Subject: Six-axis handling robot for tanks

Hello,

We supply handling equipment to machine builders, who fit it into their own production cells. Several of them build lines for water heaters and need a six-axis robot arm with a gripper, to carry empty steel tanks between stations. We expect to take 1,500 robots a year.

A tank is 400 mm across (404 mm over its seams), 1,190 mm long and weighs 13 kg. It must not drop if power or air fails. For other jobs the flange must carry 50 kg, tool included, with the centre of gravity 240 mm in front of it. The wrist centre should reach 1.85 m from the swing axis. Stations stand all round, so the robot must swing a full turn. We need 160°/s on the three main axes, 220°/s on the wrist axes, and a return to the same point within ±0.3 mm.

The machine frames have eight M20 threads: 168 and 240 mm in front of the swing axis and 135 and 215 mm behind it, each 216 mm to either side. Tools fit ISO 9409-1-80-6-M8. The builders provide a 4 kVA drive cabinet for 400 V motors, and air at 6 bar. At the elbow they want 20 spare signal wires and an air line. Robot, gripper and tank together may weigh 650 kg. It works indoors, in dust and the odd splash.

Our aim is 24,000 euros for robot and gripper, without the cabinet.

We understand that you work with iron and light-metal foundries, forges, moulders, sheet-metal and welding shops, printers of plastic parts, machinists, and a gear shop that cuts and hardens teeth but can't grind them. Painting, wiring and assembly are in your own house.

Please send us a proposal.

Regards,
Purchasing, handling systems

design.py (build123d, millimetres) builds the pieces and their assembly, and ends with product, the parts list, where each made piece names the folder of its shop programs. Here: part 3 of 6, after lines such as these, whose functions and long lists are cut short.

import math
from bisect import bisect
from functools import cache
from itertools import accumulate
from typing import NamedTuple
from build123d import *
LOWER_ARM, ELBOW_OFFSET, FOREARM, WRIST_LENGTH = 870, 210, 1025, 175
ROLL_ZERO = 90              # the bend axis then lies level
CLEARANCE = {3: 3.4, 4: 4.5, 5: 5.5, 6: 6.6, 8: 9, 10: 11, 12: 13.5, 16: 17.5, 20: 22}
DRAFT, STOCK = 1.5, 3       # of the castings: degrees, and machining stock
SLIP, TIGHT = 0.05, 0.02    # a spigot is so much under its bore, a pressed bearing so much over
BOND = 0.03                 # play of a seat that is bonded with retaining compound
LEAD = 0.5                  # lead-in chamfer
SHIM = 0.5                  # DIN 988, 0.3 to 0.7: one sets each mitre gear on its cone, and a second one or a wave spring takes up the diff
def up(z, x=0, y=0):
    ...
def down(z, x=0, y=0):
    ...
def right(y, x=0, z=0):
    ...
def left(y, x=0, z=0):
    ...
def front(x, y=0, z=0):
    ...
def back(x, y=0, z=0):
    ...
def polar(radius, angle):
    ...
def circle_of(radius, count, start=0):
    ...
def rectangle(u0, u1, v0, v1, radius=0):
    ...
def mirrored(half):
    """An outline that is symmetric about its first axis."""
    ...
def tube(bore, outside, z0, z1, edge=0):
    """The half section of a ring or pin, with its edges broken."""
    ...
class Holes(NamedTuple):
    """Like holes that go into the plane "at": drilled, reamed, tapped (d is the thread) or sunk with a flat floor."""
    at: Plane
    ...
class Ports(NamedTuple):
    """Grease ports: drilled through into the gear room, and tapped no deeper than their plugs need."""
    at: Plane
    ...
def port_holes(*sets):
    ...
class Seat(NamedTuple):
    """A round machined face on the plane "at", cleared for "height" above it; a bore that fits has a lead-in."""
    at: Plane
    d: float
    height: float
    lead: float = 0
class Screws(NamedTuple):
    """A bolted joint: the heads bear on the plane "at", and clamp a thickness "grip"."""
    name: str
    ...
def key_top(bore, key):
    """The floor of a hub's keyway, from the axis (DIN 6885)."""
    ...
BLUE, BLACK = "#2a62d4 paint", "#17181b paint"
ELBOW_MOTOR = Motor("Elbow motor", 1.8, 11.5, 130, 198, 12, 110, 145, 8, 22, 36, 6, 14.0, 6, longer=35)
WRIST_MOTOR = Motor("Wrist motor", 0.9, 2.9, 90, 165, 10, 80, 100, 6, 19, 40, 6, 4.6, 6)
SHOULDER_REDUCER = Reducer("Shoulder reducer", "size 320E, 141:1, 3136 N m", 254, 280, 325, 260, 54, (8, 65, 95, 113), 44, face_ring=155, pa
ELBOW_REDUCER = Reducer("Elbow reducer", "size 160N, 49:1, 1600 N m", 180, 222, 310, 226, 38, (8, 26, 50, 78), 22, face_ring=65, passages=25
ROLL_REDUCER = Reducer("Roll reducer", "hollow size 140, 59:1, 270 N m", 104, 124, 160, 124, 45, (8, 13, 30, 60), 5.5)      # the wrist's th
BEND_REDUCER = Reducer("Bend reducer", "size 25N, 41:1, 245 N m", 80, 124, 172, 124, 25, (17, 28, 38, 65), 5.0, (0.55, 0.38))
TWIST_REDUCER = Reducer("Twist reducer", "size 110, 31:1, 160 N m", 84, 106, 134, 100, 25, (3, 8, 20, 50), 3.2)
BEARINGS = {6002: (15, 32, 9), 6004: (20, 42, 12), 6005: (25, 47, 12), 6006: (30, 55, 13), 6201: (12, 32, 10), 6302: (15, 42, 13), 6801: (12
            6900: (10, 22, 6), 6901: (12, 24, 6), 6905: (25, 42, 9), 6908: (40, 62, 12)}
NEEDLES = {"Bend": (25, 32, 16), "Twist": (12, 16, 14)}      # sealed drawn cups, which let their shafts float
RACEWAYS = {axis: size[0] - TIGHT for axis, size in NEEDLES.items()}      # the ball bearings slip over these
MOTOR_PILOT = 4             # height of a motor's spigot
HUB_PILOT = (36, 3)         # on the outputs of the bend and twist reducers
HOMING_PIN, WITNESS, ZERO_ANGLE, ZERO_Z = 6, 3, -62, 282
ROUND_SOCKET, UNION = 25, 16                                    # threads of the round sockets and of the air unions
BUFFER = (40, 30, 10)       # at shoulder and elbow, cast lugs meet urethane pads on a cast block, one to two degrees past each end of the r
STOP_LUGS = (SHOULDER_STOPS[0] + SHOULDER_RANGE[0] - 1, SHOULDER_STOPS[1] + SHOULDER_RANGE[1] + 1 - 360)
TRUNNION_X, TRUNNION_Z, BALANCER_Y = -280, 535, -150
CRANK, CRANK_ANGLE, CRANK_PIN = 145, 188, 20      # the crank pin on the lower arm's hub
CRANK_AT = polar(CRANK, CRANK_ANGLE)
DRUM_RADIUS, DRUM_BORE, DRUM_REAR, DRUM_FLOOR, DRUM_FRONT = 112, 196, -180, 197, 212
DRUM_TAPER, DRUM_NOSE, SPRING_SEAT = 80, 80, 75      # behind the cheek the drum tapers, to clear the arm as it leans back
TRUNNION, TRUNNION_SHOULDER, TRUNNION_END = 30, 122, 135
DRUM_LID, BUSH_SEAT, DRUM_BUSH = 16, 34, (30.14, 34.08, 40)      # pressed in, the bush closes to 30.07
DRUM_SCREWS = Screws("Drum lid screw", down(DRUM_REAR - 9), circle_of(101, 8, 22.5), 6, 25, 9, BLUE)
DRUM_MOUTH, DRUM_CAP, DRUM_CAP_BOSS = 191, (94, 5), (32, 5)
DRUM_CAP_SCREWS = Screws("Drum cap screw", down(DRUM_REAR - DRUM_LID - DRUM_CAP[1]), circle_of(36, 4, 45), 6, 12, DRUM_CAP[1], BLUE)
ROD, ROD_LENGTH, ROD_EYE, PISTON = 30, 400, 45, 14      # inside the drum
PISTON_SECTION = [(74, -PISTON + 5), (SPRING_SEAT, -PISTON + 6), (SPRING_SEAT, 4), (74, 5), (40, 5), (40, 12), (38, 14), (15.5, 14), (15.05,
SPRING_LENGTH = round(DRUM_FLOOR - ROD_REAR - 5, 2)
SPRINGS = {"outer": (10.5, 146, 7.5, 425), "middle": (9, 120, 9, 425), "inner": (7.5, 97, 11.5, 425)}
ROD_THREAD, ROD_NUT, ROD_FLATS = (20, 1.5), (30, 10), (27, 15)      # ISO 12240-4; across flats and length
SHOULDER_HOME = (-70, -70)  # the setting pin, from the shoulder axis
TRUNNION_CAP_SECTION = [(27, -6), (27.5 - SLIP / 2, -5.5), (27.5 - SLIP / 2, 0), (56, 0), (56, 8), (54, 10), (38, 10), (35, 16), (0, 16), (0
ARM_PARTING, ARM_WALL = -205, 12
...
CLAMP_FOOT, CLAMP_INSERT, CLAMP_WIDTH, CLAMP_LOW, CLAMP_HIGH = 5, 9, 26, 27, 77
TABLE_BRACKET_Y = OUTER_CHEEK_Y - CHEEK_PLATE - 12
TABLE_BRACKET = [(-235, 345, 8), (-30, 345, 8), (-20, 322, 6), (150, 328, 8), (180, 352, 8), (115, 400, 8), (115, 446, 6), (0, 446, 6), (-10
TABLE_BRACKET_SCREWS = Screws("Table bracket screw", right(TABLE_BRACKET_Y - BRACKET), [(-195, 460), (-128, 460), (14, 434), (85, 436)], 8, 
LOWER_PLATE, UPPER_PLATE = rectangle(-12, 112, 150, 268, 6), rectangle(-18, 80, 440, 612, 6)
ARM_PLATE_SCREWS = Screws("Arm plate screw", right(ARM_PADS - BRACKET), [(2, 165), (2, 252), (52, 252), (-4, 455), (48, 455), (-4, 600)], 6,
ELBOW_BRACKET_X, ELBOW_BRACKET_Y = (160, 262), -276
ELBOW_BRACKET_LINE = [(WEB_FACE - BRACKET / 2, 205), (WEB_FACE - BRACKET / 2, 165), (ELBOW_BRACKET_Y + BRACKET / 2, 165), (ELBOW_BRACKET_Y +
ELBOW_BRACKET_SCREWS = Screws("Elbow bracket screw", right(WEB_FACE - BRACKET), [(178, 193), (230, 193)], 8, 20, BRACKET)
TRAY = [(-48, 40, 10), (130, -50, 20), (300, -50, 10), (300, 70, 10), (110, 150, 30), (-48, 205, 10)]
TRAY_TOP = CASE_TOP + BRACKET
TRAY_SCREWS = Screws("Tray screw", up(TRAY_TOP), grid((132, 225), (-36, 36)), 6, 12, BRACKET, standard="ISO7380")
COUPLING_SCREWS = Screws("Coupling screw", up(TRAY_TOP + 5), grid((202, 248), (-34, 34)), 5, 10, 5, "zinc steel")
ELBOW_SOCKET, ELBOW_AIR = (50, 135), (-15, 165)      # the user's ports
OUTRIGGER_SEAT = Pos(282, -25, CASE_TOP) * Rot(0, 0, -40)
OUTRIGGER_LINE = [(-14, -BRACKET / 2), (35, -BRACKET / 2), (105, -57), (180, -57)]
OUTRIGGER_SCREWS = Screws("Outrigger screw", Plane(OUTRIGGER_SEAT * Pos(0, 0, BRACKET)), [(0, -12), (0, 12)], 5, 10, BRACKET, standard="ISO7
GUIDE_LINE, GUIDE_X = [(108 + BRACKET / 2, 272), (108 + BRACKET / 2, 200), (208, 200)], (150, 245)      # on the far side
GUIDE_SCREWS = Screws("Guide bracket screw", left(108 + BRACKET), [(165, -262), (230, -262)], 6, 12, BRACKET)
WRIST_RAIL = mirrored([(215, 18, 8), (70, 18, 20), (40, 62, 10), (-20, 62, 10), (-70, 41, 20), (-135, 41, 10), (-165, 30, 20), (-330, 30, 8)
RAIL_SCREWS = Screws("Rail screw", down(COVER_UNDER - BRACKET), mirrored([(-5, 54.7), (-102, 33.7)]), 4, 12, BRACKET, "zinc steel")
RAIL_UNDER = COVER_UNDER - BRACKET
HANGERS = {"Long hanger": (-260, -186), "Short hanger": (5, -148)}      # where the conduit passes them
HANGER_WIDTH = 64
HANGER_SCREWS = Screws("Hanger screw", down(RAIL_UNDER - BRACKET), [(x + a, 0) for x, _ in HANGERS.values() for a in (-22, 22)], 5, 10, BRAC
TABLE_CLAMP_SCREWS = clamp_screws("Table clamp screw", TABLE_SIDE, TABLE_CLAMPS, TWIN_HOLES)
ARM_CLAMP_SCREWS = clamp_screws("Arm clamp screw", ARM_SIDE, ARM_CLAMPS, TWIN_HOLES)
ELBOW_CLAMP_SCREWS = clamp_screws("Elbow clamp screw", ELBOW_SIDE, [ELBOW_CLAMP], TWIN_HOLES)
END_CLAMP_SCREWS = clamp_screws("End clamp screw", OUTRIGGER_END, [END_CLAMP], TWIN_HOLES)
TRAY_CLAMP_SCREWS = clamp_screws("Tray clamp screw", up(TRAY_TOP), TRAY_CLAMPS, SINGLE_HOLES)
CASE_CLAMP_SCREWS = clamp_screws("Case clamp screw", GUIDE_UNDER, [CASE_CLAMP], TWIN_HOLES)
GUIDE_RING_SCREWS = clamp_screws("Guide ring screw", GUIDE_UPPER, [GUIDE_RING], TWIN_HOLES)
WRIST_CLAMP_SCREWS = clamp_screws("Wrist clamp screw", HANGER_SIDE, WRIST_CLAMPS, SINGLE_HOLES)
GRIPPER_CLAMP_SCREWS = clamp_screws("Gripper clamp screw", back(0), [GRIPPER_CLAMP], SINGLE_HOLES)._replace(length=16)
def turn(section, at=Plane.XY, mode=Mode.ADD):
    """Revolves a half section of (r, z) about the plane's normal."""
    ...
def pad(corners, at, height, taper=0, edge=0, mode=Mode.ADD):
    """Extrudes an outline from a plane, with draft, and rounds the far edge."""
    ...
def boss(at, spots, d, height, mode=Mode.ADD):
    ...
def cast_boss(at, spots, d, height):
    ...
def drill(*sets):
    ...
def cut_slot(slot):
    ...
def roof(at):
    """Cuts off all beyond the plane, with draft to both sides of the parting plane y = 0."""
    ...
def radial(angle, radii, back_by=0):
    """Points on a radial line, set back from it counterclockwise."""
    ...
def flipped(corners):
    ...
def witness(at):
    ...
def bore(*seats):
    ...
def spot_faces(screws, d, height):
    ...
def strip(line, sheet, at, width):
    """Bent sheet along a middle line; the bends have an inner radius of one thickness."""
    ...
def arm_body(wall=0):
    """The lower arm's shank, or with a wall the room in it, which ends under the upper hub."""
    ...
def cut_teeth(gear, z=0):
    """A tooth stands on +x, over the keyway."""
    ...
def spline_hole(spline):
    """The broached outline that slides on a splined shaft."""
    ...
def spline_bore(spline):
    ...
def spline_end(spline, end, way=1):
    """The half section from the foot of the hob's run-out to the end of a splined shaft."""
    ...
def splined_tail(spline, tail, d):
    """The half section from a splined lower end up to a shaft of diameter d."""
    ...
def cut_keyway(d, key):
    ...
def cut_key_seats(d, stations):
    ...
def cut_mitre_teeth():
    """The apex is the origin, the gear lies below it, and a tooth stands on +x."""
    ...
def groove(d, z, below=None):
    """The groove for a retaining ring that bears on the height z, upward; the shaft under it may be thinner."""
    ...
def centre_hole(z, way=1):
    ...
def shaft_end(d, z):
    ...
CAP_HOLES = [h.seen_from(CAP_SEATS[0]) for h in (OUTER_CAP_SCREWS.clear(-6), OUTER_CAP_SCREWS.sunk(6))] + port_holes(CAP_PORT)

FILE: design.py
def make_trunnion_cap():
    with BuildPart() as cap:
        turn(TRUNNION_CAP_SECTION)
        drill(*CAP_HOLES)
    return cap.part


@cache
def drum_casting():
    rear = DRUM_REAR - STOCK
    with BuildPart() as casting:
        turn([(0, rear), (DRUM_RADIUS, rear), (DRUM_RADIUS, DRUM_TAPER, 100), (DRUM_NOSE, DRUM_FRONT + 1, 12), (0, DRUM_FRONT + 1)])
        for face in (front(100), back(-100)):
            turn([(0, 0), (36, 0), (30, 12), (19, 13), (19, TRUNNION_END - 98), (0, TRUNNION_END - 97)], face)
        turn([(0, rear), (92.5, rear), (92.5, DRUM_REAR + 26), (DRUM_BORE / 2, DRUM_REAR + 36), (DRUM_BORE / 2, DRUM_TAPER, 100), (SPRING_SEAT, DRUM_FLOOR, 2), (30, DRUM_FLOOR, 4), (28, 168), (13, 168), (13, 230), (0, 230)], mode=Mode.SUBTRACT)
    return casting.part


DRUM_SEATS = {"lid face": Seat(down(DRUM_REAR), 2 * DRUM_RADIUS + 4, STOCK), "mouth": Seat(down(DRUM_REAR + 34), DRUM_MOUTH, 34, 1),
              "nose": Seat(up(DRUM_FRONT - 2), 2 * DRUM_RADIUS, 4), "bush seat": Seat(up(166), BUSH_SEAT, DRUM_FRONT - 168, LEAD)}


def make_balancer_drum():
    r = TRUNNION / 2
    with BuildPart() as drum:
        add(drum_casting())
        bore(*DRUM_SEATS.values())
        for face in (front(0), back(0)):
            turn([(r, TRUNNION_SHOULDER), (25, TRUNNION_SHOULDER), (25, 145), (0, 145), (0, TRUNNION_END), (r - LEAD, TRUNNION_END), (r, TRUNNION_END - LEAD)], face, Mode.SUBTRACT)
        drill(DRUM_SCREWS.tapped())
    return drum.part


DRUM_LID_SEAT = down(DRUM_REAR)
DRUM_LID_SECTION = [(DRUM_MOUTH / 2 - 0.6, -4), (DRUM_MOUTH / 2 - 0.1, -3.5), (DRUM_MOUTH / 2 - 0.1, 0), (DRUM_RADIUS, 0), (DRUM_RADIUS, DRUM_LID, 5), (20, DRUM_LID), (20, -4)]
DRUM_LID_HOLES = [h.seen_from(DRUM_LID_SEAT) for h in (DRUM_SCREWS.clear(-7), DRUM_SCREWS.sunk(7), DRUM_CAP_SCREWS.tapped())]
DRUM_VENT = Holes(up(DRUM_LID), [polar(64, -120)], 8, DRUM_LID + 4)
DRUM_CAP_SECTION = [(0, 0), (DRUM_CAP[0] / 2, 0), (DRUM_CAP[0] / 2, DRUM_CAP[1]), (DRUM_CAP_BOSS[0] / 2, DRUM_CAP[1]), (DRUM_CAP_BOSS[0] / 2, DRUM_CAP[1] + DRUM_CAP_BOSS[1], 1), (0, DRUM_CAP[1] + DRUM_CAP_BOSS[1])]
DRUM_CAP_HOLES = DRUM_CAP_SCREWS.clear().seen_from(DRUM_LID_SEAT.offset(DRUM_LID))


def make_drum_lid():
    with BuildPart() as lid:
        turn(DRUM_LID_SECTION)
        drill(*DRUM_LID_HOLES, DRUM_VENT)
    return lid.part


def make_drum_cap():
    with BuildPart() as cap:
        turn(DRUM_CAP_SECTION)
        drill(DRUM_CAP_HOLES)
    return cap.part


ROD_HOLES = [Holes(down(0), [(0, 0)], 16, 30, "tap"), Holes(up(ROD_LENGTH), [(0, 0)], ROD_THREAD[0], 38, "tap", ROD_THREAD[1])]
FLAT, FLAT_PLANES = rectangle(-25, 25, -ROD_FLATS[1], ROD_FLATS[1]), (front(ROD_FLATS[0] / 2, 0, ROD_LENGTH), back(-ROD_FLATS[0] / 2, 0, ROD_LENGTH))


def make_balancer_rod():
    with BuildPart() as rod:
        turn(tube(0, ROD, 0, ROD_LENGTH))
        for plane in FLAT_PLANES:
            pad(FLAT, plane, 2, mode=Mode.SUBTRACT)
        drill(*ROD_HOLES)
    return rod.part


def make_piston():
    with BuildPart() as piston:
        turn(PISTON_SECTION)
    return piston.part


def make_spring(which):      # the room that its coils fill
    wire, outside, _, _ = SPRINGS[which]
    with BuildPart() as spring:
        turn(tube(outside - 2 * wire, outside, 0, SPRING_LENGTH))
    return spring.part


EAR_FACE = -194
PIN_RADIUS, PIN_GROOVE, PIN_GROOVE_AT = (CRANK_PIN - BOND) / 2, 8.5, -78      # a set screw stands in the groove, so the pin comes out for service
CRANK_PIN_SECTION = [(0, -96), (9, -96), (PIN_RADIUS, -93), (PIN_RADIUS, PIN_GROOVE_AT - 3), (PIN_GROOVE, PIN_GROOVE_AT - 3), (PIN_GROOVE, PIN_GROOVE_AT + 3), (PIN_RADIUS, PIN_GROOVE_AT + 3),
                     (PIN_RADIUS, 0), (12.5, 0), (12.5, 3.5), (12, 4), (0, 4)]
PIN_LOCK = back(CRANK_AT[0], EAR_FACE - PIN_GROOVE_AT, CRANK_AT[1])


def make_crank_pin():
    with BuildPart() as pin:
        turn(CRANK_PIN_SECTION)
    return pin.part


# ---------------------------------------------------------------- lower arm
INNER_ROOM = [(-102, 60, 20), (-102, -10, 15), (38, -100, 25), (102, -50, 50), (102, 60, 20)]
TOP_AXIS = left(0, 0, LOWER_ARM)


def core_window(x, z):
    return rectangle(x - CORE_WINDOW[0] / 2, x + CORE_WINDOW[0] / 2, z - CORE_WINDOW[1] / 2, z + CORE_WINDOW[1] / 2, CORE_WINDOW[0] / 2 - 1)

@cache
def arm_casting():
    flange = HUB_FLANGE + STOCK
    with BuildPart() as casting:
        add(arm_body())
        turn([(0, HUB_FACE), (HUB_RADIUS - 2, HUB_FACE, 9), (HUB_RADIUS, ARM_PARTING), (HUB_RADIUS - 2, -116, 3), (163, -116, 4), (163, flange), (126, flange), (125, -105), (0, -105)], left(0))
        turn([(0, TOP_FACE), (TOP_RADIUS - 2, TOP_FACE, 7), (TOP_RADIUS, ARM_PARTING), (TOP_RADIUS - 1, TOP_SEAT + 5, 2), (0, TOP_SEAT + 5)], TOP_AXIS)
        pad([(-110, 20), (CRANK_AT[0] - 27, CRANK_AT[1] + 25, 25), (CRANK_AT[0] - 27, CRANK_AT[1] - 27, 25), (-100, -62)], right(-100), -EAR_FACE - 100)      # ears for the crank pin
        rear, fore = STOP_LUGS
        pad([polar(120, rear), polar(150, rear - 20), (*polar(208, rear - 9), 6), (*polar(208, rear), 3)], right(BALANCER_Y), BALANCER_Y - EAR_FACE)
        pad([polar(135, -fore), (*polar(206, -fore), 5), (75, -225)], left(ARM_PARTING), 40, DRAFT, 2)
        pad(rectangle(-110, -70, -666, -618, 5), left(ARM_PARTING), 22, 3, 3)      # block on the rear edge
        pad(rectangle(-110, -70, 618, 666, 5), right(ARM_PARTING), 8, 3, 3)
        for plane, v in ((left(ARM_PARTING), -705), (right(ARM_PARTING), 705)):
            pad(rectangle(70, 126, v - 16, v + 16, 12), plane, 14, 3, 4)      # lug on the front edge
        rib = radial(ELBOW_STOPS[0], ELBOW_STOP_RADII, BUFFER[2]) + [polar(ELBOW_STOP_RADII[1] + 4, 265)] + radial(ELBOW_STOPS[1], ELBOW_STOP_RADII[::-1], -BUFFER[2]) + [polar(ELBOW_STOP_RADII[0], 265)]
        pad(flipped(rib), TOP_AXIS.offset(ARM_PARTING), RIB_TOP - ARM_PARTING, DRAFT)
        cast_boss(right(-242), [(-40, 336)], 38, 22)
        cast_boss(right(-244), ARM_PLATE_SCREWS.spots, 22, -244 - ARM_PADS + 2)
        turn([(0, TOP_FLOOR - STOCK), (93, TOP_FLOOR - STOCK, 3), (97, TOP_FACE + 1, 3), (101, TOP_FACE - 2), (0, TOP_FACE - 2)], TOP_AXIS, Mode.SUBTRACT)
        for a in (95, 215, 335):      # raised fields between the groups of screws
            pad([(*polar(108, a - 19), 3), (*polar(108, a + 19), 3), (*polar(45, a + 20), 6), (*polar(45, a - 20), 6)], ELBOW_OUTPUT.at, 13, 8)
        turn([(0, TOP_SEAT + STOCK), (87, TOP_SEAT + STOCK), (89, TOP_SEAT + 7), (0, TOP_SEAT + 7)], TOP_AXIS, Mode.SUBTRACT)
        pad(ROD_SLOT, right(BALANCER_Y + ROD_SLOT_WIDTH / 2), ROD_SLOT_WIDTH, mode=Mode.SUBTRACT)
        add(arm_body(ARM_WALL), mode=Mode.SUBTRACT)
        turn([(0, HUB_FACE + 11), (117, HUB_FACE + 11, 8), (117, -182, 8), (0, -182)], left(0), Mode.SUBTRACT)
        pad(flipped(INNER_ROOM), left(-190), 66, edge=6, mode=Mode.SUBTRACT)
        pad(HUB_WINDOW, right(-225), 40, mode=Mode.SUBTRACT)
        for x, z in CORE_WINDOWS:
            pad(core_window(x, z), right(-225), 50, mode=Mode.SUBTRACT)
        for x, z in ((72, -42), (0, -84)):
            turn([(0, 4), (30, 4, 6), (36, -1), (0, -1)], left(HUB_FACE, x, z), Mode.SUBTRACT)
    return casting.part


ARM_SEATS = {"flange face": Seat(left(HUB_FLANGE), 330, STOCK), "reducer seat": Seat(left(-108), SHOULDER_REDUCER.spigot, 108 + HUB_FLANGE, 1),
             "output seat": Seat(TOP_AXIS.offset(TOP_SEAT), ELBOW_REDUCER.hub, 5, 1)}
ARM_SINKS = Holes(right(ARM_PADS - 2), ARM_PLATE_SCREWS.spots, 26, 2, "sink")
HUB_SINKS = spot_faces(ELBOW_OUTPUT._replace(spots=[*ELBOW_OUTPUT.spots, (0, 0)]), 20, STOCK)
ARM_PORT = Ports(ELBOW_OUTPUT.at, [(0, 0)], TOP_SEAT - TOP_FLOOR)
ARM_DRAINS = Holes(left(-132), [(x, -z) for x, z in CORE_WINDOWS], 9, 28)      # also hold it on the machine
SHOULDER_INLET = Ports(right(-124), [(-45, 20)], 19)      # reached through the hub's window
PIN_LOCK_HOLE = Holes(PIN_LOCK.offset(27), [(0, 0)], 5, 20, "tap")
ARM_HOMES = [Holes(right(HUB_FACE), [SHOULDER_HOME], HOMING_PIN, 12, "ream"), Holes(TOP_AXIS.offset(-178), flipped(ELBOW_HOME.spots), HOMING_PIN, 14, "ream")]
ARM_HOLES = [SHOULDER_CASE.tapped(28), ELBOW_OUTPUT.clear(), ARM_PLATE_SCREWS.tapped(26), ARM_PORT.tapped(), *port_holes(SHOULDER_INLET),
             Holes(left(HUB_FLANGE, *CRANK_AT), [(0, 0)], CRANK_PIN, HUB_FLANGE - EAR_FACE, "ream")]


def make_lower_arm():
    with BuildPart() as arm:
        add(arm_casting())
        bore(*ARM_SEATS.values())
        drill(ARM_SINKS, HUB_SINKS, ARM_DRAINS, ARM_PORT.drilled(), *ARM_HOLES, PIN_LOCK_HOLE, *ARM_HOMES)
    return arm.part


# ---------------------------------------------------------------- elbow housing and forearm
@cache
def elbow_casting():
    near, far = right(ELBOW_PARTING), left(ELBOW_PARTING)
    web = [(-20, 0), (140, -60, 40), (232, 50, 60), (278, 150, 30), (255, 222, 25), (165, 232, 60), (90, 204, 60), (16, 210, 8), (0, 140, 30), (-40, 130)]
    with BuildPart() as casting:
        pad(CASE, front(CASE_REAR - STOCK), CASE_FRONT - CASE_REAR + STOCK, edge=18)
        roof(front(CASE_FRONT))
        pad(CASE_RIB, front(CASE_RIB_X[0]), CASE_RIB_X[1] - CASE_RIB_X[0])
        pad(rectangle(173, 199, -140, -20), far, 195, DRAFT)      # rib
        pad([(-80, 18), (80, 18), (80, 124), (70, 124)], front(170), 32, mode=Mode.SUBTRACT)
        turn([(0, CUP_FACE - STOCK), (154.4, CUP_FACE - STOCK), (155, -114, 4), (126, -112, 5), (121, -64, 12), (0, -64)], left(0))
        pad(web, near, ELBOW_PARTING - WEB_FACE, DRAFT, 4)
        pad(flipped(web), far, 4, DRAFT)
        pad(flipped([(60, -40), (130, -50, 30), (222, 56, 60), (262, 150, 30), (246, 215, 20), (116, 212, 10), (116, 122, 6), (60, 100)]), far, 26, DRAFT)
        pad(flipped(ELBOW_BRIDGE), far, BRIDGE_FACE - ELBOW_PARTING, DRAFT)
        for angle, way in zip(ELBOW_LANDS, (1, -1)):
            pad(radial(angle, ELBOW_STOP_RADII) + radial(angle + 16 * way, ELBOW_STOP_RADII[::-1]), near, ELBOW_PARTING - LAND_TOP, DRAFT)
        pad(rectangle(-67.5, 67.5, -67.5, 67.5, 13), left(ELBOW_PARTING, *ELBOW_MOTOR_AT), ELBOW_MOTOR_Y + STOCK - ELBOW_PARTING, DRAFT)
        turn([(0, 200), (80, 200), (101, 225, 30), (100, 262, 60), (88, 295, 40), (88, NOSE + STOCK), (0, NOSE + STOCK)], FOREARM_AXIS)
        boss(up(CASE_TOP), TRAY_SCREWS.spots, 20, -12)
        pad(CASE_ROOM, front(CASE_REAR - STOCK), 128, edge=12, mode=Mode.SUBTRACT)
        turn([(0, 215), (62, 215), (84, 232, 14), (82, 258, 14), (56, 282, 8), (56, 330), (0, 330)], FOREARM_AXIS, Mode.SUBTRACT)
        turn([(0, -150), (109, -150), (109, -78, 4), (0, -78)], left(0), Mode.SUBTRACT)
        boss(ELBOW_MOTOR_SEAT.offset(-STOCK), [(0, 0)], 49, 30, Mode.SUBTRACT)
    return casting.part


ELBOW_SEATS = {"reducer face": Seat(right(CUP_FACE), 314, STOCK), "reducer seat": Seat(right(-106), ELBOW_REDUCER.spigot, -106 - CUP_FACE, 1),
               "motor face": Seat(ELBOW_MOTOR_SEAT.reverse(), 180, STOCK), "motor seat": Seat(ELBOW_MOTOR_SEAT.offset(5).reverse(), ELBOW_MOTOR.pilot, 5, 1),
               "nose face": Seat(FOREARM_AXIS.offset(NOSE), 180, STOCK), "forearm seat": Seat(FOREARM_AXIS.offset(NOSE - 12), FOREARM_SPIGOT, 12, 1)}
CASE_RIM = rectangle(-112, 112, 124.5, 366, 25)
CASE_PORTS = Ports(front(CASE_FRONT - 0.5), [(-24, 326), (24, 326)], 24)
CASE_DRAIN = Ports(down(109, 242), [(0, 0)], 23)
CUP_PORTS = Ports(left(-64), flipped([polar(88, 130), polar(88, 250)]), 17)      # vent and drain of the elbow's reducer and spur stage
ELBOW_TOOLING = Holes(right(WEB_FACE), [(95, 150), (218, 100)], 9, 41)      # hold it on the machine
ELBOW_HOLES = [ELBOW_CASE.tapped(24), ELBOW_MOTOR_SCREWS.tapped(18), PLATE_SCREWS.tapped(), FOREARM_SCREWS.tapped(), TRAY_SCREWS.tapped(), GUIDE_SCREWS.tapped(), CASE_PORTS.tapped(),
               ELBOW_BRACKET_SCREWS.tapped(), *port_holes(CASE_DRAIN, CUP_PORTS), ELBOW_HOME, Holes(back(CASE_REAR), [(y, -z) for y, z in PLATE_DOWELS], 6, 11, "ream")]


def make_elbow_housing():
    with BuildPart() as housing:
        add(elbow_casting())
        pad(CASE_RIM, front(CASE_REAR - STOCK), STOCK, mode=Mode.SUBTRACT)
        bore(*ELBOW_SEATS.values())
        drill(ELBOW_TOOLING, CASE_PORTS.drilled(), *ELBOW_HOLES)
    return housing.part


PLATE_FRONT = front(CASE_REAR)
PLATE_BORES = Holes(PLATE_FRONT, [(seat.position.Y, seat.position.Z) for seat in WRIST_MOTOR_AT.values()], WRIST_MOTOR.pilot, MOTOR_PLATE)
PLATE_SEATS = [Seat(FOREARM_AXIS.offset(ROD_BEARING_X - WAVE_SPRING[2]), BEARINGS[6901][1] + BOND, BEARINGS[6901][2] + WAVE_SPRING[2], LEAD), Seat(FOREARM_AXIS.offset(CASE_REAR - 9), 18, 1.5)]
PLATE_PIN_HOLE, PLATE_SLOT = Holes(PLATE_FRONT, PLATE_DOWELS, 6, MOTOR_PLATE, "ream").hole_and_slot()
PLATE_HOLES = [PLATE_SCREWS.clear(), *(screws.tapped(MOTOR_PLATE) for screws in WRIST_MOTOR_SCREWS), PLATE_PIN_HOLE]


def make_motor_plate():
    with BuildPart() as plate:
        pad(CASE, PLATE_FRONT.offset(-MOTOR_PLATE), MOTOR_PLATE)
        bore(*PLATE_SEATS)
        drill(PLATE_BORES, *PLATE_HOLES)
        cut_slot(PLATE_SLOT)
    return plate.part


SEAL_X = SHAFT_BEARING_X + BEARINGS[6908][2] + 2
FOREARM_SEATS = [Seat(down(SEAL_X - 2), BEARINGS[6908][1], BEARINGS[6908][2], LEAD), Seat(down(SEAL_X + SHAFT_SEAL[2]), SHAFT_SEAL[1], SHAFT_SEAL[2] + 2),
                 Seat(up(FOREARM_END), 170, STOCK), Seat(up(FOREARM_END - 8), ROLL_SPIGOT, 8, LEAD)]
FOREARM_HOLES = [screws.clear().seen_from(FOREARM_AXIS) for screws in (FOREARM_SCREWS, WRIST_SCREWS)] + [TUBE_KEEPER_SCREWS.tapped().seen_from(FOREARM_AXIS)]


@cache
def forearm_casting():
    rear, end = SHAFT_BEARING_X - STOCK, FOREARM_END + STOCK
    with BuildPart() as casting:
        turn([(24, rear), (63, rear), (63, NOSE - STOCK), (88, NOSE - STOCK), *FOREARM_OUTSIDE, (82, end), (49, end), (49, end - 20), (52, end - 30), (52, 480, 200), (59, 400, 200), (59, 336, 8), (24, 334)])
    return casting.part


def make_forearm():
    r = (FOREARM_SPIGOT - SLIP) / 2
    with BuildPart() as forearm:
        add(forearm_casting())
        turn([(0, 290), (95, 290), (95, NOSE), (r, NOSE), (r, SHAFT_BEARING_X + LEAD), (r - LEAD, SHAFT_BEARING_X), (0, SHAFT_BEARING_X)], mode=Mode.SUBTRACT)
        bore(*FOREARM_SEATS)
        drill(*FOREARM_HOLES)
    return forearm.part


def make_tube_keeper():
    with BuildPart() as keeper:
        turn(tube(56, 90, 0, KEEPER))
        drill(TUBE_KEEPER_SCREWS.clear().seen_from(FOREARM_AXIS.offset(SHAFT_BEARING_X - KEEPER)))
    return keeper.part


ROLL_HOUSING_SECTION = [(51.5, FOREARM_END - 6), ((ROLL_SPIGOT - SLIP) / 2, FOREARM_END - 5.5), ((ROLL_SPIGOT - SLIP) / 2, FOREARM_END), (78, FOREARM_END), (79, FOREARM_END + 1), (79, ROLL_HOUSING_END - 1),
                        (78, ROLL_HOUSING_END), (62.5, ROLL_HOUSING_END), (ROLL_REDUCER.spigot / 2, ROLL_HOUSING_END - LEAD), (ROLL_REDUCER.spigot / 2, FOREARM_END + 30), (46, FOREARM_END + 8), (46, FOREARM_END - 5.5), (46.5, FOREARM_END - 6)]
MARK_ANGLE = 112.5
MARK_SEAT = FOREARM_AXIS.location * Rot(0, 0, MARK_ANGLE) * front(79, 0, ROLL_HOUSING_END - 30).location
MARK_SCREWS = Screws("Roll mark screw", Plane(MARK_SEAT).offset(6), [(0, -7), (0, 7)], 5, 16, 6, BLUE, "ISO7380")
ROLL_HOUSING_HOLES = [h.seen_from(FOREARM_AXIS) for h in (WRIST_SCREWS.tapped(), ROLL_CASE.clear(-20), ROLL_CASE.sunk(20))]
MARK_HOLES = MARK_SCREWS.tapped().seen_from(FOREARM_AXIS)


def make_roll_housing():
    with BuildPart() as housing:
        turn(ROLL_HOUSING_SECTION)
        drill(*ROLL_HOUSING_HOLES, MARK_HOLES)
    return housing.part


def make_roll_mark():
    with BuildPart() as mark:
        pad([(-10, -15, 3), (10, -15, 3), (10, 16, 3), (0, 31, 2), (-10, 16, 3)], Plane.XY, MARK_SCREWS.grip)
        drill(MARK_SCREWS.clear().seen_from(MARK_SEAT))
    return mark.part


def stepped(start, *steps):
    """A shaft's rear end: each (diameter, end) has a lead-in, and the last runs on."""
    corners = []
    for d, end in steps:
        corners += [(d / 2 - 0.3, start), (d / 2, start + 0.5)] if not corners or d / 2 > corners[-1][0] + LEAD else [(d / 2, start + 0.5)]
        corners, start = corners + [(d / 2, end)], end
    return corners


def drive_shaft(axis, stock, inside, start, key, *steps, tail=()):
    tip = spline_end(SPLINES[axis], SPLINE_ENDS[axis])
    outside = [*tail, *stepped(start, *steps, (stock, tip[0][1]))[2 if tail else 0:], *tip]
    return axis, [(inside / 2, outside[0][1]), *outside, (inside / 2, SPLINE_ENDS[axis])], steps[0][0], key


ROLL_TAIL = ROLL_SHOULDER - TAIL_RUN_OUT - SPLINES["Roll"].width
# axis, half section, and the diameter and station of the key; they are turned from ground stock at their ends only
LONG_SHAFTS = {"Roll tube": drive_shaft("Roll", SHAFT_SEAL[0], 31, ROLL_SHOULDER, None, (ROLL_PILOT[0] - TIGHT, ROLL_SHOULDER + ROLL_PILOT[1] + 1), (39.8, SHAFT_BEARING_X - 5), (40, SEAL_X - 2),
                                        tail=splined_tail(SPLINES["Roll"], ROLL_TAIL, ROLL_PILOT[0] - TIGHT)),
               "Bend tube": drive_shaft("Bend", 28, 18, TUBE_BEARING_X - 19, TUBE_BEARING_X - 9, (SHAFT_WHEEL.bore, TUBE_BEARING_X + BEARINGS[6005][2])),
               "Twist rod": drive_shaft("Twist", 16, 0, ROD_BEARING_X - 2.5, TWIST_GEAR_X + 5.5, (TWIST_WHEEL.bore, BEND_GEAR_X + BEARINGS[6201][2]))}
SHAFT_RINGS = {"Roll tube": (40, SHAFT_BEARING_X), "Twist rod": (12, ROD_BEARING_X)}


def make_long_shaft(name):
    axis, section, d, key = LONG_SHAFTS[name]
    with BuildPart() as shaft:
        turn(section)
        if name in SHAFT_RINGS:
            turn(groove(*SHAFT_RINGS[name]), mode=Mode.SUBTRACT)
        cut_teeth(SPLINES[axis], SPLINE_ENDS[axis] - SPLINES[axis].width)
        if key:
            cut_key_seats(d, [key])
        else:
            cut_teeth(SPLINES[axis], ROLL_TAIL)
    return shaft.part


def coupling_blank(axis):
    spline = SPLINES[axis]
    ends = -RUN_OUT - spline.width, SPLINE_GAP + spline.width
    return tube(0, COUPLINGS[axis], *ends, LEAD)[:-2] + [(spline_bore(spline) / 2, z) for z in ends[::-1]]


def make_spline_coupling(axis):
    with BuildPart() as coupling:
        turn(coupling_blank(axis))
        pad(spline_hole(SPLINES[axis]), up(-50), 100, mode=Mode.SUBTRACT)
    return coupling.part


# ---------------------------------------------------------------- wrist
ROLL_LUG = rectangle(FORK_REAR - 3, FORK_REAR + 15, 52, 85, 4)
WITNESS_Y, WITNESS_Z = polar(82, MARK_ANGLE - ROLL_ZERO)      # at the roll's zero, the mark on this boss stands in line with the pointer
ROLL_WITNESS = left(WITNESS_Y, FORK_REAR + 6, WITNESS_Z)


@cache
def fork_casting():
    with BuildPart() as casting:
        pad(mirrored([(-42.5, 12, 22), (-66, 36, 30), (-145, 36)]), up(FORK_ARM_TOP - 8), RING_TOP - FORK_ARM_TOP + 7, edge=12)
        pad(FORK_WEB, up(RING_UNDER), RING_TOP - RING_UNDER - 1, edge=3)
        pad(FORK_WEB, down(RING_UNDER), FORK_HAUNCH, 45)
        roof(up(RING_TOP - 1.1))
        pad(FORK_SIDE, up(FORK_UNDER - STOCK), FORK_ARM_TOP - FORK_UNDER + STOCK, edge=7)
        roof(back(-155.9))
        turn([(0, RING_UNDER), (86, RING_UNDER, 3), (86, RING_TOP + 2 * STOCK), (0, RING_TOP + 2 * STOCK)])
        roof(up(RING_TOP + STOCK + 1))
        turn([(0, FORK_REAR - 9), (62, FORK_REAR - 9), (62, -134, 14), (34, -108), (0, -108)], front(0))
        roof(back(FORK_REAR - 4 - STOCK))
        for side, lug in ((right(0), ROLL_LUG), (left(0), flipped(ROLL_LUG))):
            pad(lug, side, 9, 3, 2)
        cast_boss(ROLL_WITNESS.offset(-32), [(0, 0)], 12, 32)
        turn(tube(0, 76, 20, RING_TOP), mode=Mode.SUBTRACT)
        boss(up(RING_UNDER + 5), [(0, 0)], 118, 20, Mode.SUBTRACT)
        pad(mirrored([(46, 46, 45), (-19, 46, 40), (-71, 25, 60), (-142, 25, 21)]), up(FORK_UNDER - STOCK), POCKET_FLOOR - FORK_UNDER, edge=3, mode=Mode.SUBTRACT)
        boss(up(POCKET_FLOOR - 5), [(0, 0)], 66, 25, Mode.SUBTRACT)
        boss(up(POCKET_FLOOR - 5), [(TWIST_CROSS, 0), (BEND_CROSS, 0)], 33, 39, Mode.SUBTRACT)
        boss(front(FORK_REAR - 10), [(0, 0)], 34, 106, Mode.SUBTRACT)
    return casting.part


NOSE_SEAT = BEARINGS[6900][2] + NOSE_SPRING[2]
FORK_SEATS = {"reducer face": Seat(up(RING_TOP), 176, STOCK + 1), "reducer seat": Seat(up(RING_UNDER - 1), BEND_REDUCER.nose, RING_TOP - RING_UNDER + 1, LEAD),
              "support seat": Seat(down(POCKET_FLOOR + 10), BEARINGS[6812][1] + BOND, 10, LEAD), "support passage": Seat(down(FORK_ARM_TOP + 1), 74, 3),
              **{f"{name} {kind}": seat for name, x in (("twist", TWIST_CROSS), ("bend", BEND_CROSS)) for kind, seat in
                 (("seat", Seat(down(-MITRE_COLLAR, x), BEARINGS[6004][1], -MITRE_COLLAR - POCKET_FLOOR, LEAD)), ("room", Seat(down(-12, x), MITRE_BORE, MITRE_COLLAR - 12)))},
              "rear face": Seat(back(FORK_REAR - 4), 128, STOCK), "output seat": Seat(back(FORK_REAR), ROLL_REDUCER.hub, 4, LEAD), "tube seat": Seat(back(FORK_REAR + BEARINGS[6905][2]), BEARINGS[6905][1], BEARINGS[6905][2], LEAD),
              "shaft room": Seat(back(ROD_NOSE), MITRE_BORE + 0.5, 90), "rod seat": Seat(back(ROD_NOSE + NOSE_SEAT), BEARINGS[6900][1] + BOND, NOSE_SEAT)}
# grease inlet and vent of the spur gears' pocket, and of the mitre gears' room
FORK_PORTS = [Ports(side, [(0, 0)], 20) for side in (right(-39, -103, -58), left(39, -103, -58), right(-36, -88), left(36, -100))]
FORK_MARKS = [witness(ROLL_WITNESS), witness(left(60, 0, -47))]
FORK_HOLES = [COVER_SCREWS.tapped(), CROSS_KEEPER_SCREWS.tapped(), Holes(down(FORK_UNDER), COVER_DOWELS, 4, 7, "ream")]


def make_fork():
    with BuildPart() as fork:
        add(fork_casting())
        split(bisect_by=up(FORK_UNDER))
        pad(GEAR_POCKET, up(FORK_UNDER), POCKET_FLOOR - FORK_UNDER, mode=Mode.SUBTRACT)
        bore(*FORK_SEATS.values())
        drill(*FORK_HOLES, *port_holes(*FORK_PORTS), *FORK_MARKS, BEND_CASE.clear(), ROLL_OUTPUT.tapped())
    return fork.part


COVER_FLOOR = -80.5
COVER_SEATS = [Seat(up(-86), BEARINGS[6801][1] + BOND, 86 + COVER_FLOOR, LEAD), Seat(up(-87), 17, 1), Seat(up(-85, BEND_CROSS), 28, 85 + COVER_FLOOR)]
COVER_RELIEFS = Holes(down(COVER_UNDER), HANGER_SCREWS.spots[2:], 8, 1.5, "sink")      # for the tips of the hanger's screws
COVER_PINS = Holes(up(FORK_UNDER), [(x, -y) for x, y in COVER_DOWELS], 4, 7, "ream")
COVER_PIN_HOLE, COVER_SLOT = COVER_PINS.hole_and_slot()


def make_wrist_cover():
    with BuildPart() as cover:
        pad(FORK_SIDE, up(COVER_UNDER), FORK_UNDER - COVER_UNDER)
        pad(GEAR_POCKET, up(COVER_FLOOR), 10, mode=Mode.SUBTRACT)
        bore(*COVER_SEATS)
        drill(COVER_SCREWS.clear(), COVER_SCREWS.sunk(5), RAIL_SCREWS.tapped(), COVER_PIN_HOLE, COVER_RELIEFS)
        cut_slot(COVER_SLOT)
    return cover.part


BEND_CAP_FACE = HAND_TOP + BEND_REDUCER.steps[2]
BEND_CAP_SECTION = [(85.5, BEND_CAP_FACE), (86, BEND_CAP_FACE + LEAD), (86, CAP_TOP - 6, 5), (55, CAP_TOP), (0, CAP_TOP), (0, CAP_TOP - 9),
                    (BEND_REDUCER.spigot / 2, CAP_TOP - 9), (BEND_REDUCER.spigot / 2, BEND_CAP_FACE + LEAD), (62.5, BEND_CAP_FACE)]


def make_bend_cap():
    with BuildPart() as cap:
        turn(BEND_CAP_SECTION)
        drill(BEND_CASE.tapped())
    return cap.part


@cache
def hand_casting():
    with BuildPart() as casting:
        Cylinder(HAND_RADIUS, 90, rotation=(0, 0, 180))
        turn(tube(0, 2 * HAND_NECK, 0, 60), front(0))
        fillet(casting.edges().filter_by(GeomType.BSPLINE), HAND_BLEND)
        roof(up(HAND_TOP + STOCK + 0.5))
        turn([(0, HAND_UNDER - 1), (33, HAND_UNDER - 1), (HAND_RADIUS + 1, HAND_UNDER), (HAND_RADIUS + 1, -60), (0, -60)], mode=Mode.SUBTRACT)
        turn(tube(0, 66, POCKET_FLOOR - STOCK, HAND_UNDER))
        turn([(0, 60), (HAND_NECK, 60), (HAND_NECK, 78, 10), (BARREL_RADIUS, 100, 10), (BARREL_RADIUS, BARREL_END + 2 * STOCK), (0, BARREL_END + 2 * STOCK)], front(0))
        roof(front(BARREL_END + STOCK))
        turn([(0, -10), (17, -10), (17, BARREL_FLOOR + STOCK), (47, BARREL_FLOOR + STOCK, 3), (47, 150), (0, 150)], front(0), Mode.SUBTRACT)
        turn([(0, -60), (17.5, -60), (17.5, -12), (22, -8), (22, 19, 6), (0, 19)], mode=Mode.SUBTRACT)
    return casting.part


HAND_SEATS = {"top face": Seat(up(HAND_TOP), 88, STOCK + 1), "pilot seat": Seat(up(HAND_TOP - 3.5), HUB_PILOT[0], 3.5, LEAD),
              "sleeve seat": Seat(down(-MITRE_COLLAR), BEARINGS[6004][1], -MITRE_COLLAR - POCKET_FLOOR, LEAD), "sleeve room": Seat(down(-8), MITRE_BORE, MITRE_COLLAR - 8),
              "reducer face": Seat(front(BARREL_END), 138, STOCK), "reducer seat": Seat(front(BARREL_FLOOR), TWIST_REDUCER.spigot, BARREL_END - BARREL_FLOOR, LEAD),
              "spindle seat": Seat(front(MITRE_COLLAR), BEARINGS[6004][1], BARREL_FLOOR - MITRE_COLLAR, LEAD), "spindle room": Seat(front(8), MITRE_BORE + 0.5, MITRE_COLLAR - 8)}
SPINDLE_PASSAGE = Holes(up(HAND_TOP), [(0, 0)], 14, 12)
HAND_PORTS = [Ports(side, [(0, 0)], 22) for side in (right(-HAND_RADIUS), left(HAND_RADIUS))]      # grease inlet and vent
HAND_MARKS = [witness(left(HAND_RADIUS, 0, -27)), witness(left(BARREL_RADIUS, BARREL_END - 6))]


def make_bend_housing():
    r, shoulder = BEARINGS[6812][0] / 2 + 0.005, POCKET_FLOOR + BEARINGS[6812][2]
    with BuildPart() as housing:
        add(hand_casting())
        turn([(0, -60), (36, -60), (36, shoulder), (r, shoulder), (r, POCKET_FLOOR + LEAD), (r - LEAD, POCKET_FLOOR), (0, POCKET_FLOOR)], mode=Mode.SUBTRACT)
        bore(*HAND_SEATS.values())
        drill(SPINDLE_PASSAGE, BEND_OUTPUT.tapped(), TWIST_CASE.tapped(), SLEEVE_KEEPER_SCREWS.tapped(), SPINDLE_KEEPER_SCREWS.tapped(), *port_holes(*HAND_PORTS), *HAND_MARKS)
    return housing.part


MITRE_HEAD = [(15.5, -MITRE_BACK), (MITRE_RADIUS, -18.4), (MITRE_RADIUS, -16.9), (16.2, -MITRE_FRONT)]
JOURNAL, CROSS_END = BEARINGS[6004][0] / 2, BEARINGS[6002][0]
COLLAR = [(JOURNAL, SHIM - MITRE_COLLAR), (13, SHIM - MITRE_COLLAR), (13, -MITRE_BACK), *MITRE_HEAD]
INPUT_BEARING, INPUT_BORE = FORK_REAR - BEND_CROSS, NEEDLES["Twist"][1] - 0.5
INPUT_COLLAR, SPINDLE_SHOULDER = INPUT_BEARING + BEARINGS[6905][2] + SHIM, BEARINGS[6302][2] + SHIM - BARREL_FLOOR
SPINDLE_RING = -MITRE_COLLAR - BEARINGS[6004][2] - SHIM

# name: half section, and the diameter and height of a key; the bored twist mitre has a keyway instead, the bend mitre a spline
MITRES = {"Bend mitre": ([(INPUT_BORE / 2, BEND_TAIL), *splined_tail(SPLINES["Bend"], BEND_TAIL, RACEWAYS["Bend"]), *groove(25, INPUT_BEARING, RACEWAYS["Bend"]),
                          (12.5, INPUT_COLLAR), (15.5, INPUT_COLLAR), *MITRE_HEAD, (INPUT_BORE / 2, -MITRE_FRONT)], 25, None),
          "Twist mitre": ([(6.5, -MITRE_HUB), (11, -MITRE_HUB), (11, -MITRE_BACK), *MITRE_HEAD, (6 + BOND / 2, -MITRE_FRONT), (6 + BOND / 2, LEAD - MITRE_HUB)], 12, None),
          "Bend cross shaft": ([(0, -83), *shaft_end(CROSS_END, -83), *groove(CROSS_END, -80), (CROSS_END / 2, -61), *shaft_end(20, -61), *COLLAR, (0, -MITRE_FRONT)], 15, -70.5),
          "Twist cross shaft": ([(0, CROSS_RING - 3), *shaft_end(CROSS_END, CROSS_RING - 3), *groove(CROSS_END, CROSS_RING), (CROSS_END / 2, POCKET_FLOOR + SHIM),
                                 *shaft_end(20, POCKET_FLOOR + SHIM), *COLLAR, (0, -MITRE_FRONT)], 15, -57.5),
          "Twist sleeve": ([(6.5, -66.7), *shaft_end(19.96, -66.7), *groove(20, TWIST_LAYER, 19.96)[:3], (9.98, TWIST_LAYER), (9.98, POCKET_FLOOR), (JOURNAL, -47.5), *COLLAR, (6.5, -MITRE_FRONT)], 20, -56),
          "Twist spindle": ([*centre_hole(-140), *shaft_end(11.98, -140), (5.99, -109), *shaft_end(CROSS_END, -109), (CROSS_END / 2, SPINDLE_SHOULDER), (9.9, SPINDLE_SHOULDER), *groove(20, SPINDLE_RING, 19.8),
                             *COLLAR, (0, -MITRE_FRONT)], 12, -127)}
INPUT_SEATS = {"recess": Seat(up(-16.5), 26, 2.5), "bearing seat": Seat(up(HEAD_BEARING), BEARINGS[6801][1], BEARINGS[6801][2])}
NEEDLE_SEAT = Seat(down(BEND_TAIL + NEEDLES["Twist"][2] + 1), NEEDLES["Twist"][1] - 2 * TIGHT, NEEDLES["Twist"][2] + 1)


def make_mitre(name):
    section, d, key = MITRES[name]
    with BuildPart() as mitre:
        turn(section)
        cut_mitre_teeth()
        if key:
            cut_key_seats(d, [key])
        elif name == "Bend mitre":
            cut_teeth(SPLINES["Bend"], BEND_TAIL)
            bore(*INPUT_SEATS.values(), NEEDLE_SEAT)
        else:
            cut_keyway(d, KEY)
    return mitre.part


# about the twist mitre's apex: the mitre sits between a bearing in the fork and one in the head of the bend mitre
TWIST_COLLAR, TWIST_NOSE, TWIST_KEY = (BEND_CROSS - TWIST_CROSS + HEAD_BEARING + BEARINGS[6801][2], -MITRE_HUB - SHIM), ROD_NOSE - TWIST_CROSS, -23
TWIST_INPUT = [*centre_hole(TWIST_TAIL), *splined_tail(SPLINES["Twist"], TWIST_TAIL, RACEWAYS["Twist"]), (RACEWAYS["Twist"] / 2, TWIST_COLLAR[0] - 8), (6, TWIST_COLLAR[0] - 7.5),
               (6, TWIST_COLLAR[0]), (7.5, TWIST_COLLAR[0]), (7.5, TWIST_COLLAR[1]), (6, TWIST_COLLAR[1]), (6, TWIST_NOSE), (5, TWIST_NOSE), (5, TWIST_NOSE + 5.5), (4.5, TWIST_NOSE + 6), *centre_hole(TWIST_NOSE + 6, -1)]


def make_twist_input():
    with BuildPart() as shaft:
        turn(TWIST_INPUT)
        cut_teeth(SPLINES["Twist"], TWIST_TAIL)
        cut_key_seats(12, [TWIST_KEY])
    return shaft.part


BEND_SPINDLE = (12, -86, 84, (-74, 70))
BEND_SPINDLE_SECTION = tube(0, *BEND_SPINDLE[:3], LEAD)


def make_bend_spindle():
    with BuildPart() as spindle:
        turn(BEND_SPINDLE_SECTION)
        cut_key_seats(BEND_SPINDLE[0], BEND_SPINDLE[3])
    return spindle.part


def make_keeper_ring():
    with BuildPart() as ring:
        turn(tube(36, 64, 0, KEEPER))
        drill(SLEEVE_KEEPER_SCREWS.clear().seen_from(down(POCKET_FLOOR)))
    return ring.part


def make_cross_keeper():
    with BuildPart() as keeper:
        pad(rectangle(BEND_CROSS - 25, TWIST_CROSS + 25, -25, 25, 24), up(POCKET_FLOOR - KEEPER), KEEPER)
        drill(CROSS_KEEPER_SCREWS.clear(), Holes(up(POCKET_FLOOR), [(TWIST_CROSS, 0), (BEND_CROSS, 0)], 36, KEEPER))
    return keeper.part


TOOL_FLANGE_SECTION = [(64.5, FLANGE_BACK), (65, FLANGE_BACK + LEAD), (65, -6.5), (64.5, -6), ((TOOL_PILOT - SLIP) / 2, -6), ((TOOL_PILOT - SLIP) / 2, -LEAD), (49.5, 0), (25.5, 0), (TOOL_BORE / 2, -LEAD),
                       (TOOL_BORE / 2, -6), (HUB_PILOT[0] / 2, -6), (HUB_PILOT[0] / 2, FLANGE_BACK + LEAD), (18.5, FLANGE_BACK)]
TOOL_FLANGE_HOLES = [h.seen_from(front(0)) for h in (TWIST_OUTPUT.clear(-8.5), TWIST_OUTPUT.sunk(8.5), TOOL_SCREWS.tapped(-FLANGE_BACK), Holes(front(0), TOOL_DOWEL, 8, -FLANGE_BACK, "ream"),
                                                     FLANGE_DOWEL._replace(at=front(0), depth=-FLANGE_BACK))]
FLANGE_MARK = witness(left(65, -10.5)).seen_from(front(0))


def make_tool_flange():      # ISO 9409-1-80-6-M8
    with BuildPart() as flange:
        turn(TOOL_FLANGE_SECTION)
        drill(*TOOL_FLANGE_HOLES, FLANGE_MARK)
    return flange.part


# ---------------------------------------------------------------- gripper
ADAPTER_SECTION = [(24.5, -5), ((TOOL_BORE - SLIP) / 2, -4.5), ((TOOL_BORE - SLIP) / 2, 0), (NECK / 2 + 1, 0), (NECK / 2 + 2, 1), (NECK / 2 + 2, ADAPTER - 1), (NECK / 2 + 1, ADAPTER), (18, ADAPTER), (18, -5)]
ADAPTER_PIN_HOLE, ADAPTER_SLOT = NECK_DOWELS._replace(at=up(ADAPTER), spots=flipped(NECK_DOWELS.spots)).hole_and_slot()
ADAPTER_HOLES = [ADAPTER_PIN_HOLE._replace(depth=ADAPTER),
                 *(h.seen_from(front(0)) for h in (TOOL_SCREWS.clear(-11), TOOL_SCREWS.sunk(11), Holes(front(ADAPTER), TOOL_DOWEL, 8, ADAPTER, "ream"), NECK_SCREWS.clear(-10), NECK_SCREWS.sunk(10)))]


def make_tool_adapter():
    with BuildPart() as adapter:
        turn(ADAPTER_SECTION)
        drill(*ADAPTER_HOLES)
        cut_slot(ADAPTER_SLOT)
    return adapter.part


NECK_HOLES = [NECK_SCREWS.tapped(), NECK_DOWELS, *(holes.seen_from(GRIPPER_ON_FLANGE.inverse()) for holes in (GRIPPER_SCREWS.tapped(), MITRE_DOWELS))]


def make_gripper_neck():
    with BuildPart() as neck:
        turn(tube(NECK - 2 * NECK_WALL, NECK, ADAPTER, NECK_END + NECK), front(0))
        split(bisect_by=Plane(GRIPPER_ON_FLANGE * back(0).location))
        drill(*NECK_HOLES)
    return neck.part


GRIPPER_PIN_HOLE, GRIPPER_SLOT = MITRE_DOWELS._replace(at=front(GRIPPER_PLATE), depth=GRIPPER_PLATE).hole_and_slot()
GRIPPER_HOLES = [GRIPPER_SCREWS.clear(), JAW_BLOCK_SCREWS.clear(), GRIPPER_PIN_HOLE,
                 *(screws.tapped(GRIPPER_PLATE) for screws in (UNIT_SCREWS, GRIPPER_CLAMP_SCREWS, GUIDE_RAIL_SCREWS))]


def make_gripper_plate():
    with BuildPart() as plate:
        pad(GRIPPER_OUTLINE, front(0), GRIPPER_PLATE)
        for window in GRIPPER_WINDOWS:
            pad(window, front(0), GRIPPER_PLATE, mode=Mode.SUBTRACT)
        drill(*GRIPPER_HOLES)
        cut_slot(GRIPPER_SLOT)
    return plate.part


FINGER_SLOTS = [rectangle(0, 2 * GRIPPER_PLATE + JAW_BLOCK[0], z - FINGER_SLOT[0] / 2, z + FINGER_SLOT[0] / 2) for z in JAW_LEVELS]
JAW_BLOCK_HOLES = [JAW_BLOCK_SCREWS.tapped(), FINGER_SCREWS[0].tapped(), CYLINDER_SCREWS.clear()]


def make_jaw_block():
    with BuildPart() as block:
        pad(rectangle(CYLINDER_HEAD, JAW_BLOCK_BACK, -JAW_BLOCK[2] / 2, JAW_BLOCK[2] / 2), front(GRIPPER_PLATE), JAW_BLOCK[0])
        for slot in FINGER_SLOTS:
            pad(slot, left(FIXED_ROOT), FINGER_SLOT[1], mode=Mode.SUBTRACT)
        drill(*JAW_BLOCK_HOLES)
    return block.part


CARRIAGE_HALF, CARRIAGE_FRONT, LUG_FACE = RAIL_LEVELS[1] + RUNNER[0] / 2, RUNNER_Y + RUNNER[2] / 2, GRIPPER_PLATE + 1
CARRIAGE_HOLES = [CARRIAGE_SCREWS.clear(-6), CARRIAGE_SCREWS.sunk(6), FINGER_SCREWS[1].tapped(), ROD_SCREW.clear()]


def make_jaw_carriage():
    with BuildPart() as carriage:
        pad(rectangle(CARRIAGE_BACK, CARRIAGE_FRONT, -CARRIAGE_HALF, CARRIAGE_HALF), front(RUNNER_TOP), CARRIAGE_DECK)
        pad(rectangle(CARRIAGE_BACK, CARRIAGE_BACK + CARRIAGE_LUG[0], -CARRIAGE_LUG[1] / 2, CARRIAGE_LUG[1] / 2), front(LUG_FACE), RUNNER_TOP - LUG_FACE)
        for slot in FINGER_SLOTS:
            pad(slot, right(MOVING_ROOT), FINGER_SLOT[1], mode=Mode.SUBTRACT)
        drill(*CARRIAGE_HOLES)
    return carriage.part


FINGER_HOLES = Holes(left(JAW_ROOT + 42, -TANK_AT[0]), [(x, 0) for x, _ in FINGER_SCREWS[0].spots[::2]], CLEARANCE[6], 42)


def make_finger():      # drawn about the tank's axis
    vee, reach, root = (TANK_RADIUS + JAW_PAD) / math.cos(math.radians(JAW_ANGLE)), 150, GRIPPER_PLATE + 1 - TANK_AT[0]
    tip = vee - reach * math.tan(math.radians(JAW_ANGLE))
    with BuildPart() as finger:
        pad([(root, JAW_ROOT), (root + 58, JAW_ROOT, 8), (-reach, tip, 6), (0, vee, 20), (reach, tip, 4), (reach + 13, tip + 19, 4), (5, vee + 32, 60), (root + 70, JAW_ROOT + 42, 20), (root, JAW_ROOT + 42)],
            up(-JAW_SHEET / 2), JAW_SHEET)
        pad([(-175, 226, 6), (-142, 178, 6), (-48, 246, 6)], up(-JAW_SHEET / 2), JAW_SHEET, mode=Mode.SUBTRACT)
        drill(FINGER_HOLES)
    return finger.part


def make_jaw_pad():
    with BuildPart() as jaw_pad:
        Box(PAD_LENGTH, JAW_SHEET, JAW_PAD, align=(Align.CENTER, Align.CENTER, Align.MIN))
    return jaw_pad.part


# ---------------------------------------------------------------- cable brackets
def only(holes, first, last):
    return holes._replace(spots=holes.spots[first:last])


# name: outline, the plane that it lies on, its cut holes and its tapped ones
FLAT_BRACKETS = {
    "Table bracket": (TABLE_BRACKET, right(TABLE_BRACKET_Y), [TABLE_BRACKET_SCREWS.clear()], [TABLE_CLAMP_SCREWS.tapped(BRACKET)]),
    "Lower arm plate": (LOWER_PLATE, right(ARM_PADS), [only(ARM_PLATE_SCREWS.clear(), 0, 3)], [only(ARM_CLAMP_SCREWS.tapped(BRACKET), 0, 2)]),
    "Upper arm plate": (UPPER_PLATE, right(ARM_PADS), [only(ARM_PLATE_SCREWS.clear(), 3, 6)], [only(ARM_CLAMP_SCREWS.tapped(BRACKET), 2, 4)]),
    "Tray": (TRAY, up(CASE_TOP), [TRAY_SCREWS.clear(), OUTRIGGER_SCREWS.clear(), Holes(up(TRAY_TOP), [ELBOW_SOCKET], ROUND_SOCKET + 0.4, BRACKET), Holes(up(TRAY_TOP), [ELBOW_AIR], UNION + 0.4, BRACKET)],
             [TRAY_CLAMP_SCREWS.tapped(BRACKET), COUPLING_SCREWS.tapped(BRACKET)]),
    "Wrist rail": (WRIST_RAIL, up(RAIL_UNDER), [RAIL_SCREWS.clear()], [HANGER_SCREWS.tapped(BRACKET)])}
# name: middle line, the plane that it is drawn on, width, cut holes and tapped ones
BENT_BRACKETS = {
    "Elbow bracket": (ELBOW_BRACKET_LINE, front(ELBOW_BRACKET_X[0]), ELBOW_BRACKET_X[1] - ELBOW_BRACKET_X[0], [ELBOW_BRACKET_SCREWS.clear()], [ELBOW_CLAMP_SCREWS.tapped(BRACKET)]),
    "Guide bracket": (GUIDE_LINE, front(GUIDE_X[0]), GUIDE_X[1] - GUIDE_X[0], [GUIDE_SCREWS.clear()], [CASE_CLAMP_SCREWS.tapped(BRACKET), GUIDE_RING_SCREWS.tapped(BRACKET)]),
    "Outrigger": (OUTRIGGER_LINE, right(46), 92, [],
                  [h.tapped(BRACKET).seen_from(OUTRIGGER_SEAT) for h in (OUTRIGGER_SCREWS, END_CLAMP_SCREWS)]),
    **{name: ([(-14, RAIL_UNDER - BRACKET / 2), (CLAMP_LOW + BRACKET / 2, RAIL_UNDER - BRACKET / 2), (CLAMP_LOW + BRACKET / 2, z - 42)], front(x - HANGER_WIDTH / 2), HANGER_WIDTH,
              [only(HANGER_SCREWS.clear(), 2 * k, 2 * k + 2)], [only(WRIST_CLAMP_SCREWS.tapped(BRACKET), 2 * k, 2 * k + 2)]) for k, (name, (x, z)) in enumerate(HANGERS.items())}}
OUTRIGGER_PLAN = mirrored([(181, 46), (119, 46), (112, 21), (-15, 21)])


def make_flat_bracket(name):
    corners, plane, holes, taps = FLAT_BRACKETS[name]
    with BuildPart() as bracket:
        pad(corners, plane, BRACKET)
        drill(*holes, *taps)
    return bracket.part


def make_bent_bracket(name):
    line, plane, width, holes, taps = BENT_BRACKETS[name]
    with BuildPart() as bracket:
        strip(line, BRACKET, plane, width)
        if name == "Outrigger":
            pad(OUTRIGGER_PLAN, up(-100), 110, mode=Mode.INTERSECT)
        drill(*holes, *taps)
    return bracket.part


# ---------------------------------------------------------------- bought: motors
def make_motor_housing(motor):
    winding, brake, end = motor.stations()
    half, r = motor.square / 2, motor.shaft / 2 + 0.03
    with BuildPart() as housing:
        pad(rectangle(-half, half, -half, half, motor.m + 2), up(-motor.flange), motor.flange)
        pad([(*p, 6) for p in circle_of((half - 2) / math.cos(math.pi / 8), 8, 22.5)], down(-motor.flange), -brake - motor.flange)
        turn([(0, end), (half * 0.68, end, 5), (half * 0.68, 0), ((motor.pilot - SLIP) / 2, 0), ((motor.pilot - SLIP) / 2, MOTOR_PILOT - LEAD), (motor.pilot / 2 - LEAD, MOTOR_PILOT), (0, MOTOR_PILOT)])
        for (x, _, z), d in zip(motor.sockets(), (23 if motor.square > 100 else 17, 12)):
            boss(front(x, 0, z), [(0, 0)], d, -16)
        turn([(0, 10), (r, 10), (r, -motor.flange - 2), (half - 8, -motor.flange - 2), (half - 8, winding + 8), (r, winding + 8), (r, winding), (half - 8, winding), (half - 8, brake + 5),
              (half * 0.6, brake + 5), (half * 0.6, end + 3), (0, end + 3)], mode=Mode.SUBTRACT)
        drill(motor.screws("", Plane.XY, 0).clear())
    return housing.part


def make_motor_stator(motor):
    with BuildPart() as stator:
        turn(tube(motor.square / 2 + 1, motor.square - 16, motor.stations()[0] + 12, -motor.flange - 6, 2))
    return stator.part


def make_motor_rotor(motor):
    winding, brake, end = motor.stations()
    with BuildPart() as rotor:
        turn(tube(0, motor.shaft, end + 8, motor.shaft_length, LEAD))
        turn(tube(0, motor.square / 2, winding + 16, -motor.flange - 10, 1))
        pad(rectangle(-motor.key / 2, motor.key / 2, max(9, motor.collar + 3), motor.shaft_length - 2, motor.key / 2), front(0), key_top(motor.shaft, motor.key) - 0.3)
        if motor.collar:
            turn(tube(0, motor.shaft + 6, MOTOR_PILOT + LEAD, motor.collar))
            drill(motor.end_screw(Plane.XY, motor.shaft_length).tapped())
    return rotor.part


def make_motor_brake(motor):
    winding, brake, _ = motor.stations()
    with BuildPart() as unit:
        turn(tube(motor.shaft + 1, motor.square - 16, brake + 8, winding, 1))
    return unit.part


def make_motor_encoder(motor):
    _, brake, end = motor.stations()
    with BuildPart() as encoder:
        turn(tube(motor.shaft + 1, motor.square * 0.6, end + 7, brake, 1))
    return encoder.part


# ---------------------------------------------------------------- bought: reducers
def main_bearing(reducer):
    """Half the section of a main bearing, and the faces of the two."""
    size = round(reducer.hub * 0.03, 1)
    return size, (-reducer.steps[0] - 3 * size - 3, 2 - reducer.steps[3 if reducer.spigot > reducer.hub + 3 * size else 2])
